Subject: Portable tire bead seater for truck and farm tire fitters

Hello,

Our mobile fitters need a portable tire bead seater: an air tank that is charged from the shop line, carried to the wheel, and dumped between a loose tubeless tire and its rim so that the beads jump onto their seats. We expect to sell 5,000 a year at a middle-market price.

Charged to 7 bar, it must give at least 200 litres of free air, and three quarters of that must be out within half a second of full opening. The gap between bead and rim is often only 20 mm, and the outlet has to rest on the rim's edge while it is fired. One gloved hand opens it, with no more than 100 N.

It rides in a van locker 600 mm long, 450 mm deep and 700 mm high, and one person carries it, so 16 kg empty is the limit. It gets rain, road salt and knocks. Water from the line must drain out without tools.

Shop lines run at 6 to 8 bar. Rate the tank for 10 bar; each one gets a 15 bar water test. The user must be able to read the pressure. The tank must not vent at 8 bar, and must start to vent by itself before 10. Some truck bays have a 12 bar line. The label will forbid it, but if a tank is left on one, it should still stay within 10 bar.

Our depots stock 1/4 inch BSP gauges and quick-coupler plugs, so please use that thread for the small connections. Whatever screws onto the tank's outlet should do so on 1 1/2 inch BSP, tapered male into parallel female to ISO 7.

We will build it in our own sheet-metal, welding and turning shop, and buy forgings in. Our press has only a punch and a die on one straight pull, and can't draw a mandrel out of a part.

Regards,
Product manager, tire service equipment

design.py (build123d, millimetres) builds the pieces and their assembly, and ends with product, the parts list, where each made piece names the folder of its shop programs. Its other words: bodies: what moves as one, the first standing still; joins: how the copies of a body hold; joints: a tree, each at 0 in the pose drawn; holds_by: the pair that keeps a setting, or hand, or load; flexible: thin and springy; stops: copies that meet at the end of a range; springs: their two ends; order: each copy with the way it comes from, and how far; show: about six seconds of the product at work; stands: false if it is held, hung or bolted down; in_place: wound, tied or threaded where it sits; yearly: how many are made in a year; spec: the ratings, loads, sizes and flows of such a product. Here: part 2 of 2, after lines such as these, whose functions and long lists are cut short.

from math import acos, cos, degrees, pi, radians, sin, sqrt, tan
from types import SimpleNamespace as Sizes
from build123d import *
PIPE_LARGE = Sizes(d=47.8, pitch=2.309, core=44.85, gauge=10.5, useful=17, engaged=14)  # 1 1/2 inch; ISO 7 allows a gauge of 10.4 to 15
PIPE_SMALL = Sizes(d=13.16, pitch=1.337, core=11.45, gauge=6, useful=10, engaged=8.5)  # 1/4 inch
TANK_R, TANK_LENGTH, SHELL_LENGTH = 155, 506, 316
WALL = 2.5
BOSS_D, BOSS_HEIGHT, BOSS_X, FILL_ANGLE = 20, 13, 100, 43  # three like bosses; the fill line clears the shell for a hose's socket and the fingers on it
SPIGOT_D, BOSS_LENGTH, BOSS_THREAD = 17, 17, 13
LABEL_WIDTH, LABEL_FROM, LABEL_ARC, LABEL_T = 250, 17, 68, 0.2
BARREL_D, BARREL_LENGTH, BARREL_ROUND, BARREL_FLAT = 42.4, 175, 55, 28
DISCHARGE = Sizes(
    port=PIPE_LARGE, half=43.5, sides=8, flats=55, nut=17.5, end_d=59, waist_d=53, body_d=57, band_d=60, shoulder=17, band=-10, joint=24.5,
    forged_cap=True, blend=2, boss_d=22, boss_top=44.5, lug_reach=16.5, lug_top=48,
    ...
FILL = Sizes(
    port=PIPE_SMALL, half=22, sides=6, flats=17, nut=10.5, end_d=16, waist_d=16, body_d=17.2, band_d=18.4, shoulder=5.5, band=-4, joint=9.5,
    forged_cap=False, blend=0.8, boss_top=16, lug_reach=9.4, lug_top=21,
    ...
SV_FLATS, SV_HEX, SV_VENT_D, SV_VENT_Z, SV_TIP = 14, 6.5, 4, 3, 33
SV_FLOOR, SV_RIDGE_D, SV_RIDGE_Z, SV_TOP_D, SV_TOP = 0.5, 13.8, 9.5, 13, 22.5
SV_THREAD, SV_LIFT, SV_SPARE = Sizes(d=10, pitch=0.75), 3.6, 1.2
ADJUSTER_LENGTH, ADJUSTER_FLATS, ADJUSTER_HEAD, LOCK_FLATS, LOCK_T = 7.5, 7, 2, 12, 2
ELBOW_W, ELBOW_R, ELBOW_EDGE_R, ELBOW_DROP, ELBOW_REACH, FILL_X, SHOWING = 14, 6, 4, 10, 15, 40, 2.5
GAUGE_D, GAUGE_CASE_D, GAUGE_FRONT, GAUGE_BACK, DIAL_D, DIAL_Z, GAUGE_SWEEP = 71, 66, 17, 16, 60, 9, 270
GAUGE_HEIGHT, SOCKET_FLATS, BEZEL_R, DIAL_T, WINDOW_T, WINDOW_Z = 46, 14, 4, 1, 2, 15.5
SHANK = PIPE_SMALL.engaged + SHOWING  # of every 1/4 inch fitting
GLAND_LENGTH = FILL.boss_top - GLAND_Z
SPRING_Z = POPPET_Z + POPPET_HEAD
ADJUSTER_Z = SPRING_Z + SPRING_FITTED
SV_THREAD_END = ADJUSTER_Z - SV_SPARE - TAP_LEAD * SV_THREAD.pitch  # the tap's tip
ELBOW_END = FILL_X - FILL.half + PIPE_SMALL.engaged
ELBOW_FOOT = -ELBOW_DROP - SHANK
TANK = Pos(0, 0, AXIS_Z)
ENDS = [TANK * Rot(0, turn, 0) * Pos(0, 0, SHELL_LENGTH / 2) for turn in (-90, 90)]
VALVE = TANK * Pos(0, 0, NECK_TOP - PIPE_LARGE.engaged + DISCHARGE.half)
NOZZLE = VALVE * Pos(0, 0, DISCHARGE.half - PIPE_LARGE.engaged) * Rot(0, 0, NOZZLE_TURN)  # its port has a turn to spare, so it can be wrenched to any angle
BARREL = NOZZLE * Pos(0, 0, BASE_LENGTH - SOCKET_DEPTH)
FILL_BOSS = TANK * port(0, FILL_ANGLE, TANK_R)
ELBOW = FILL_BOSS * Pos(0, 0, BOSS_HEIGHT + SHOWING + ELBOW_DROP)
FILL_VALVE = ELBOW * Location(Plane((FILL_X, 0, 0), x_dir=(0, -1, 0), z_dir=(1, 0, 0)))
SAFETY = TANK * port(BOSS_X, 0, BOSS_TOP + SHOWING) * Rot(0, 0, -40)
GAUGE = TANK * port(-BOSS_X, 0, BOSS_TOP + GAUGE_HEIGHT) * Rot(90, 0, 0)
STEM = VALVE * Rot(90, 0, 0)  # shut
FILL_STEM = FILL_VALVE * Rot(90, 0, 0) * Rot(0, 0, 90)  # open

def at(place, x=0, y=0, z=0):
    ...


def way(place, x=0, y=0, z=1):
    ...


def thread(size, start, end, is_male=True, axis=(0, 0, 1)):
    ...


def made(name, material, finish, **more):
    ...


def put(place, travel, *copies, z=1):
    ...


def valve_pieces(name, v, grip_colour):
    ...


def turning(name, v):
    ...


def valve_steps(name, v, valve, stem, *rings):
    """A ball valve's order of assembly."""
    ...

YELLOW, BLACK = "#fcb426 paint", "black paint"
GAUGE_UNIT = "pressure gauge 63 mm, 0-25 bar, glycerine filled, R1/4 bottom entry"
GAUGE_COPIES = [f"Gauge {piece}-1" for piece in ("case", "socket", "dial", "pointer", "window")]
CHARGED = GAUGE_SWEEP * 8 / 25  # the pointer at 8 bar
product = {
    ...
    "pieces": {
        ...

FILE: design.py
        **made("Fill boss", "mild steel S235", YELLOW, folder="boss", threads=[thread(PIPE_SMALL, BOSS_HEIGHT, BOSS_HEIGHT - BOSS_THREAD, False)]),
        **made("Handle", "mild steel S235", YELLOW),
        "Label": {"bought": f"self-adhesive warning label {LABEL_WIDTH} x {radians(LABEL_ARC) * TANK_R:.0f}", "material": "PVC", "finish": "white plastic", "grams": 12, "flexible": True},
        **valve_pieces("Discharge", DISCHARGE, "#0d47a1"),

        **{name: {"bought": f"ORING {v.ring.bore}x{v.ring.cord}", "material": "rubber NBR"} for name, v in (("O-ring", DISCHARGE), ("Small O-ring", FILL))},
        **made("Nozzle base", "mild steel S235", BLACK, threads=[thread(PIPE_LARGE, 0, PIPE_LARGE.useful)]),
        **made("Barrel", "structural steel S355", BLACK),  # the blast bends its flat walls with up to 190 MPa
        **made("Rim rest", "mild steel S235", BLACK),
        **valve_pieces("Fill", FILL, "#17b877"),
        **made("Gland nut", "brass C360", "brass", threads=[thread(FILL.gland, 0, GLAND_LENGTH)]),
        "Elbow": {"bought": "male elbow R1/4 x R1/4", "material": "brass", "finish": "nickel", "grams": 38, "threads": [
            thread(PIPE_SMALL, ELBOW_FOOT, -ELBOW_DROP), thread(PIPE_SMALL, ELBOW_END, ELBOW_REACH, axis=(1, 0, 0))]},
        "Coupler plug": {"bought": "quick-coupler plug, series 20, R1/4 male", "material": "steel", "finish": "chrome", "grams": 22,
                         "threads": [thread(PIPE_SMALL, -SHANK, 0)]},
        **made("Safety body", "brass C360", "brass", threads=[
            thread(PIPE_SMALL, -SHANK, 0), thread(SV_THREAD, SV_TOP, SV_THREAD_END, False)]),
        **made("Safety seat", "brass C360", "brass"),
        **made("Poppet", "brass C360", "brass"),
        **made("Sealing disc", "rubber NBR", "black rubber"),
        **made("Spring", "stainless spring steel 301", "stainless steel"),
        **made("Adjuster", "brass C360", "brass", threads=[thread(SV_THREAD, 0, ADJUSTER_LENGTH)]),
        **made("Lock nut", "brass C360", "brass", threads=[thread(SV_THREAD, 0, LOCK_T, False)]),
        **made("Safety cap", "LDPE", "#f0142d plastic"),
        "Gauge case": {"bought": GAUGE_UNIT, "material": "stainless steel", "finish": "chrome", "grams": 150},
        "Gauge socket": {"bought": GAUGE_UNIT, "material": "brass", "finish": "brass", "grams": 40, "threads": [
            thread(PIPE_SMALL, GAUGE_HEIGHT + PIPE_SMALL.engaged, GAUGE_HEIGHT - SHOWING, axis=(0, -1, 0))]},
        "Gauge dial": {"bought": GAUGE_UNIT, "material": "aluminium", "finish": "white paint", "grams": 6},
        "Gauge pointer": {"bought": GAUGE_UNIT, "material": "aluminium", "finish": BLACK, "grams": 0.2},
        "Gauge window": {"bought": GAUGE_UNIT, "material": "PC", "finish": "clear", "grams": 7}},
    "bodies": {"tank": ["Shell-1"], "discharge lever": [*turning("Discharge", DISCHARGE), "O-ring-1", "O-ring-2"],
               "fill lever": [*turning("Fill", FILL), "Small O-ring-1"], "poppet": ["Poppet-1", "Sealing disc-1"], "pointer": ["Gauge pointer-1"]},
    "joins": [  # all welds are MIG
        *[[copy, "Shell-1", "weld"] for copy in ("Head-1", "Head-2", "Neck-1", "Neck pad-1", "Boss-1", "Boss-2", "Fill boss-1", "Handle-1")],
        ["Girth weld-1", "Head-1", "weld"], ["Girth weld-2", "Head-2", "weld"],
        *[[half, copy, "weld"] for half in ("Barrel-1", "Barrel-2") for copy in ("Nozzle base-1", "Rim rest-1")],
        ["Barrel-1", "Barrel-2", "weld"], ["Label-1", "Shell-1", "glue"],
        ["Discharge grip-1", "Discharge lever-1", "overmould"], ["Fill grip-1", "Fill lever-1", "overmould"],
        # the caps are tightened metal to metal, to 150 and 20 N m, with anaerobic sealant on their threads
        ["Discharge cap-1", "Discharge body-1", "glue"], ["Fill cap-1", "Fill body-1", "glue"], ["Safety seat-1", "Safety body-1", "press"],
        ["Sealing disc-1", "Poppet-1", "glue"], ["Safety cap-1", "Safety body-1", "snap"], ["Gauge window-1", "Gauge case-1", "crimp"]],
    "joints": [
        {"name": "discharge", "type": "hinge", "on": "tank", "moves": "discharge lever", "at": at(STEM), "axis": way(STEM),
         "range": [0, 90], "holds_by": ["Discharge seat-1", "Discharge ball-1"]},
        {"name": "fill", "type": "hinge", "on": "tank", "moves": "fill lever", "at": at(FILL_STEM), "axis": way(FILL_STEM),
         "range": [-90, 0], "holds_by": ["Fill seat-1", "Fill ball-1"]},
        {"name": "relief", "type": "slide", "on": "tank", "moves": "poppet", "at": at(SAFETY), "axis": way(SAFETY), "range": [0, SV_LIFT]},
        {"name": "gauge", "type": "hinge", "on": "tank", "moves": "pointer", "at": at(GAUGE), "axis": way(GAUGE, z=-1),
         "range": [0, GAUGE_SWEEP], "holds_by": "load"}],
    "stops": [
        *[{"joint": "discharge", "at": angle, "between": ["Discharge lever-1", "Discharge body-1"]} for angle in (0, 90)],
        *[{"joint": "fill", "at": angle, "between": ["Fill lever-1", "Fill body-1"]} for angle in (-90, 0)],
        {"joint": "relief", "at": 0, "between": ["Sealing disc-1", "Safety seat-1"]},
        {"joint": "relief", "at": SV_LIFT, "between": ["Poppet-1", "Adjuster-1"]}],
    "springs": [{"copy": "Spring-1", "from": ["poppet", at(SAFETY, z=SPRING_Z)], "to": ["tank", at(SAFETY, z=ADJUSTER_Z)]}],
    "order": [  # threaded pieces are screwed in, and O-rings stretched on, where they are put straight
        {"put": ["Shell-1"]}, *put(TANK, 30, "Neck-1", "Boss-1", "Boss-2"), *put(TANK, 60, "Neck pad-1"), *put(FILL_BOSS, 30, "Fill boss-1"),
        *put(ENDS[0], 30, "Head-1"), *put(ENDS[1], 30, "Head-2"), *put(Rot(90, 0, 0), 30, "Handle-1"),
        *[{"put": [f"Girth weld-{n}"], "in_place": "poured"} for n in (1, 2)],  # laid molten from the torch
        {"group": "nozzle", "steps": [
            {"group": "barrel", "steps": [{"put": ["Barrel-1"]}, *put(NOZZLE * Rot(90, 0, 0), 30, "Barrel-2")]},
            {"put": ["Nozzle base-1"]}, *put(NOZZLE, 30, "@barrel"), *put(NOZZLE * Rot(0, -90, 0), 30, "Rim rest-1")]},
        valve_steps("Discharge", DISCHARGE, VALVE, STEM, "O-ring-1", "O-ring-2"),
        valve_steps("Fill", FILL, FILL_VALVE, FILL_STEM, "Small O-ring-1"),
        {"group": "safety valve", "steps": [
            {"group": "sealed poppet", "steps": [{"put": ["Poppet-1"]}, *put(SAFETY, 10, "Sealing disc-1", z=-1)]},
            {"put": ["Safety body-1"]}, *put(SAFETY, 40, "Safety seat-1", "@sealed poppet", "Spring-1", "Adjuster-1", "Lock nut-1", "Safety cap-1")]},
        # the fill valve has no room to turn beside the shell, nor the large lever to swing past the gauge
        {"group": "fill line", "steps": [{"put": ["Elbow-1"]}, *put(FILL_VALVE, 20, "@Fill valve")]},
        *put(ELBOW, 30, "@fill line"), *put(FILL_VALVE, 20, "Coupler plug-1"), *put(VALVE, 30, "@Discharge valve"), *put(SAFETY, 30, "@safety valve"),
        {"put": GAUGE_COPIES, "from": [0, 0, 1], "travel": 30}, *put(VALVE, 30, "@nozzle"),
        *put(Rot(90 + LABEL_FROM + LABEL_ARC / 2, 0, 0), 40, "Label-1")],
    "show": [
        {"move": {"gauge": CHARGED}, "seconds": 1.5}, {"move": {"fill": -90}, "seconds": 1}, {"move": {"discharge": 90}, "seconds": 0.6},
        {"move": {"gauge": 0}, "seconds": 0.5}, {"move": {"discharge": 0}, "seconds": 1.2}, {"move": {"fill": 0}, "seconds": 1}],
    "stands": False,  # it is held in use and has no feet; put down, it rolls onto belly and handle, and stays there to 10 degrees
    "spec": {
        "size": [TANK_LENGTH, None, None], "grams": 14000,
        "mates": [["Neck-1", "R1 1/2"], ["Boss-1", "Rp1/4"], ["Fill body-1", "Rp1/4"]],
        "loads": [{"in": "Shell-1", "bar": 10}, {"joint": "discharge", "newton_metres": 15}, {"on": "Handle-1", "newtons": 300, "way": [0, -1, 0]}],
        "flows": [
            {"of": "air", "bar": 8, "in": at(FILL_VALVE, z=FILL.half - FILL.port_depth + 1), "out": at(FILL_BOSS),
             "open": {"fill": 0, "discharge": 0}, "shut": {"fill": -90, "discharge": 0}, "bore": 2},
            {"of": "air", "bar": 8, "in": at(TANK, z=TANK_R - WALL), "out": at(BARREL, z=BARREL_LENGTH - 1),
             "open": {"fill": -90, "discharge": 90}, "shut": {"fill": -90, "discharge": 0}, "bore": 26},
            {"of": "air", "bar": 11, "in": at(SAFETY, z=-SHANK / 2), "out": at(SAFETY, y=1 - SV_FLATS / 2, z=SV_VENT_Z),
             "open": {"relief": SV_LIFT}, "shut": {"relief": 0}, "bore": SV_VENT_D}]},
}
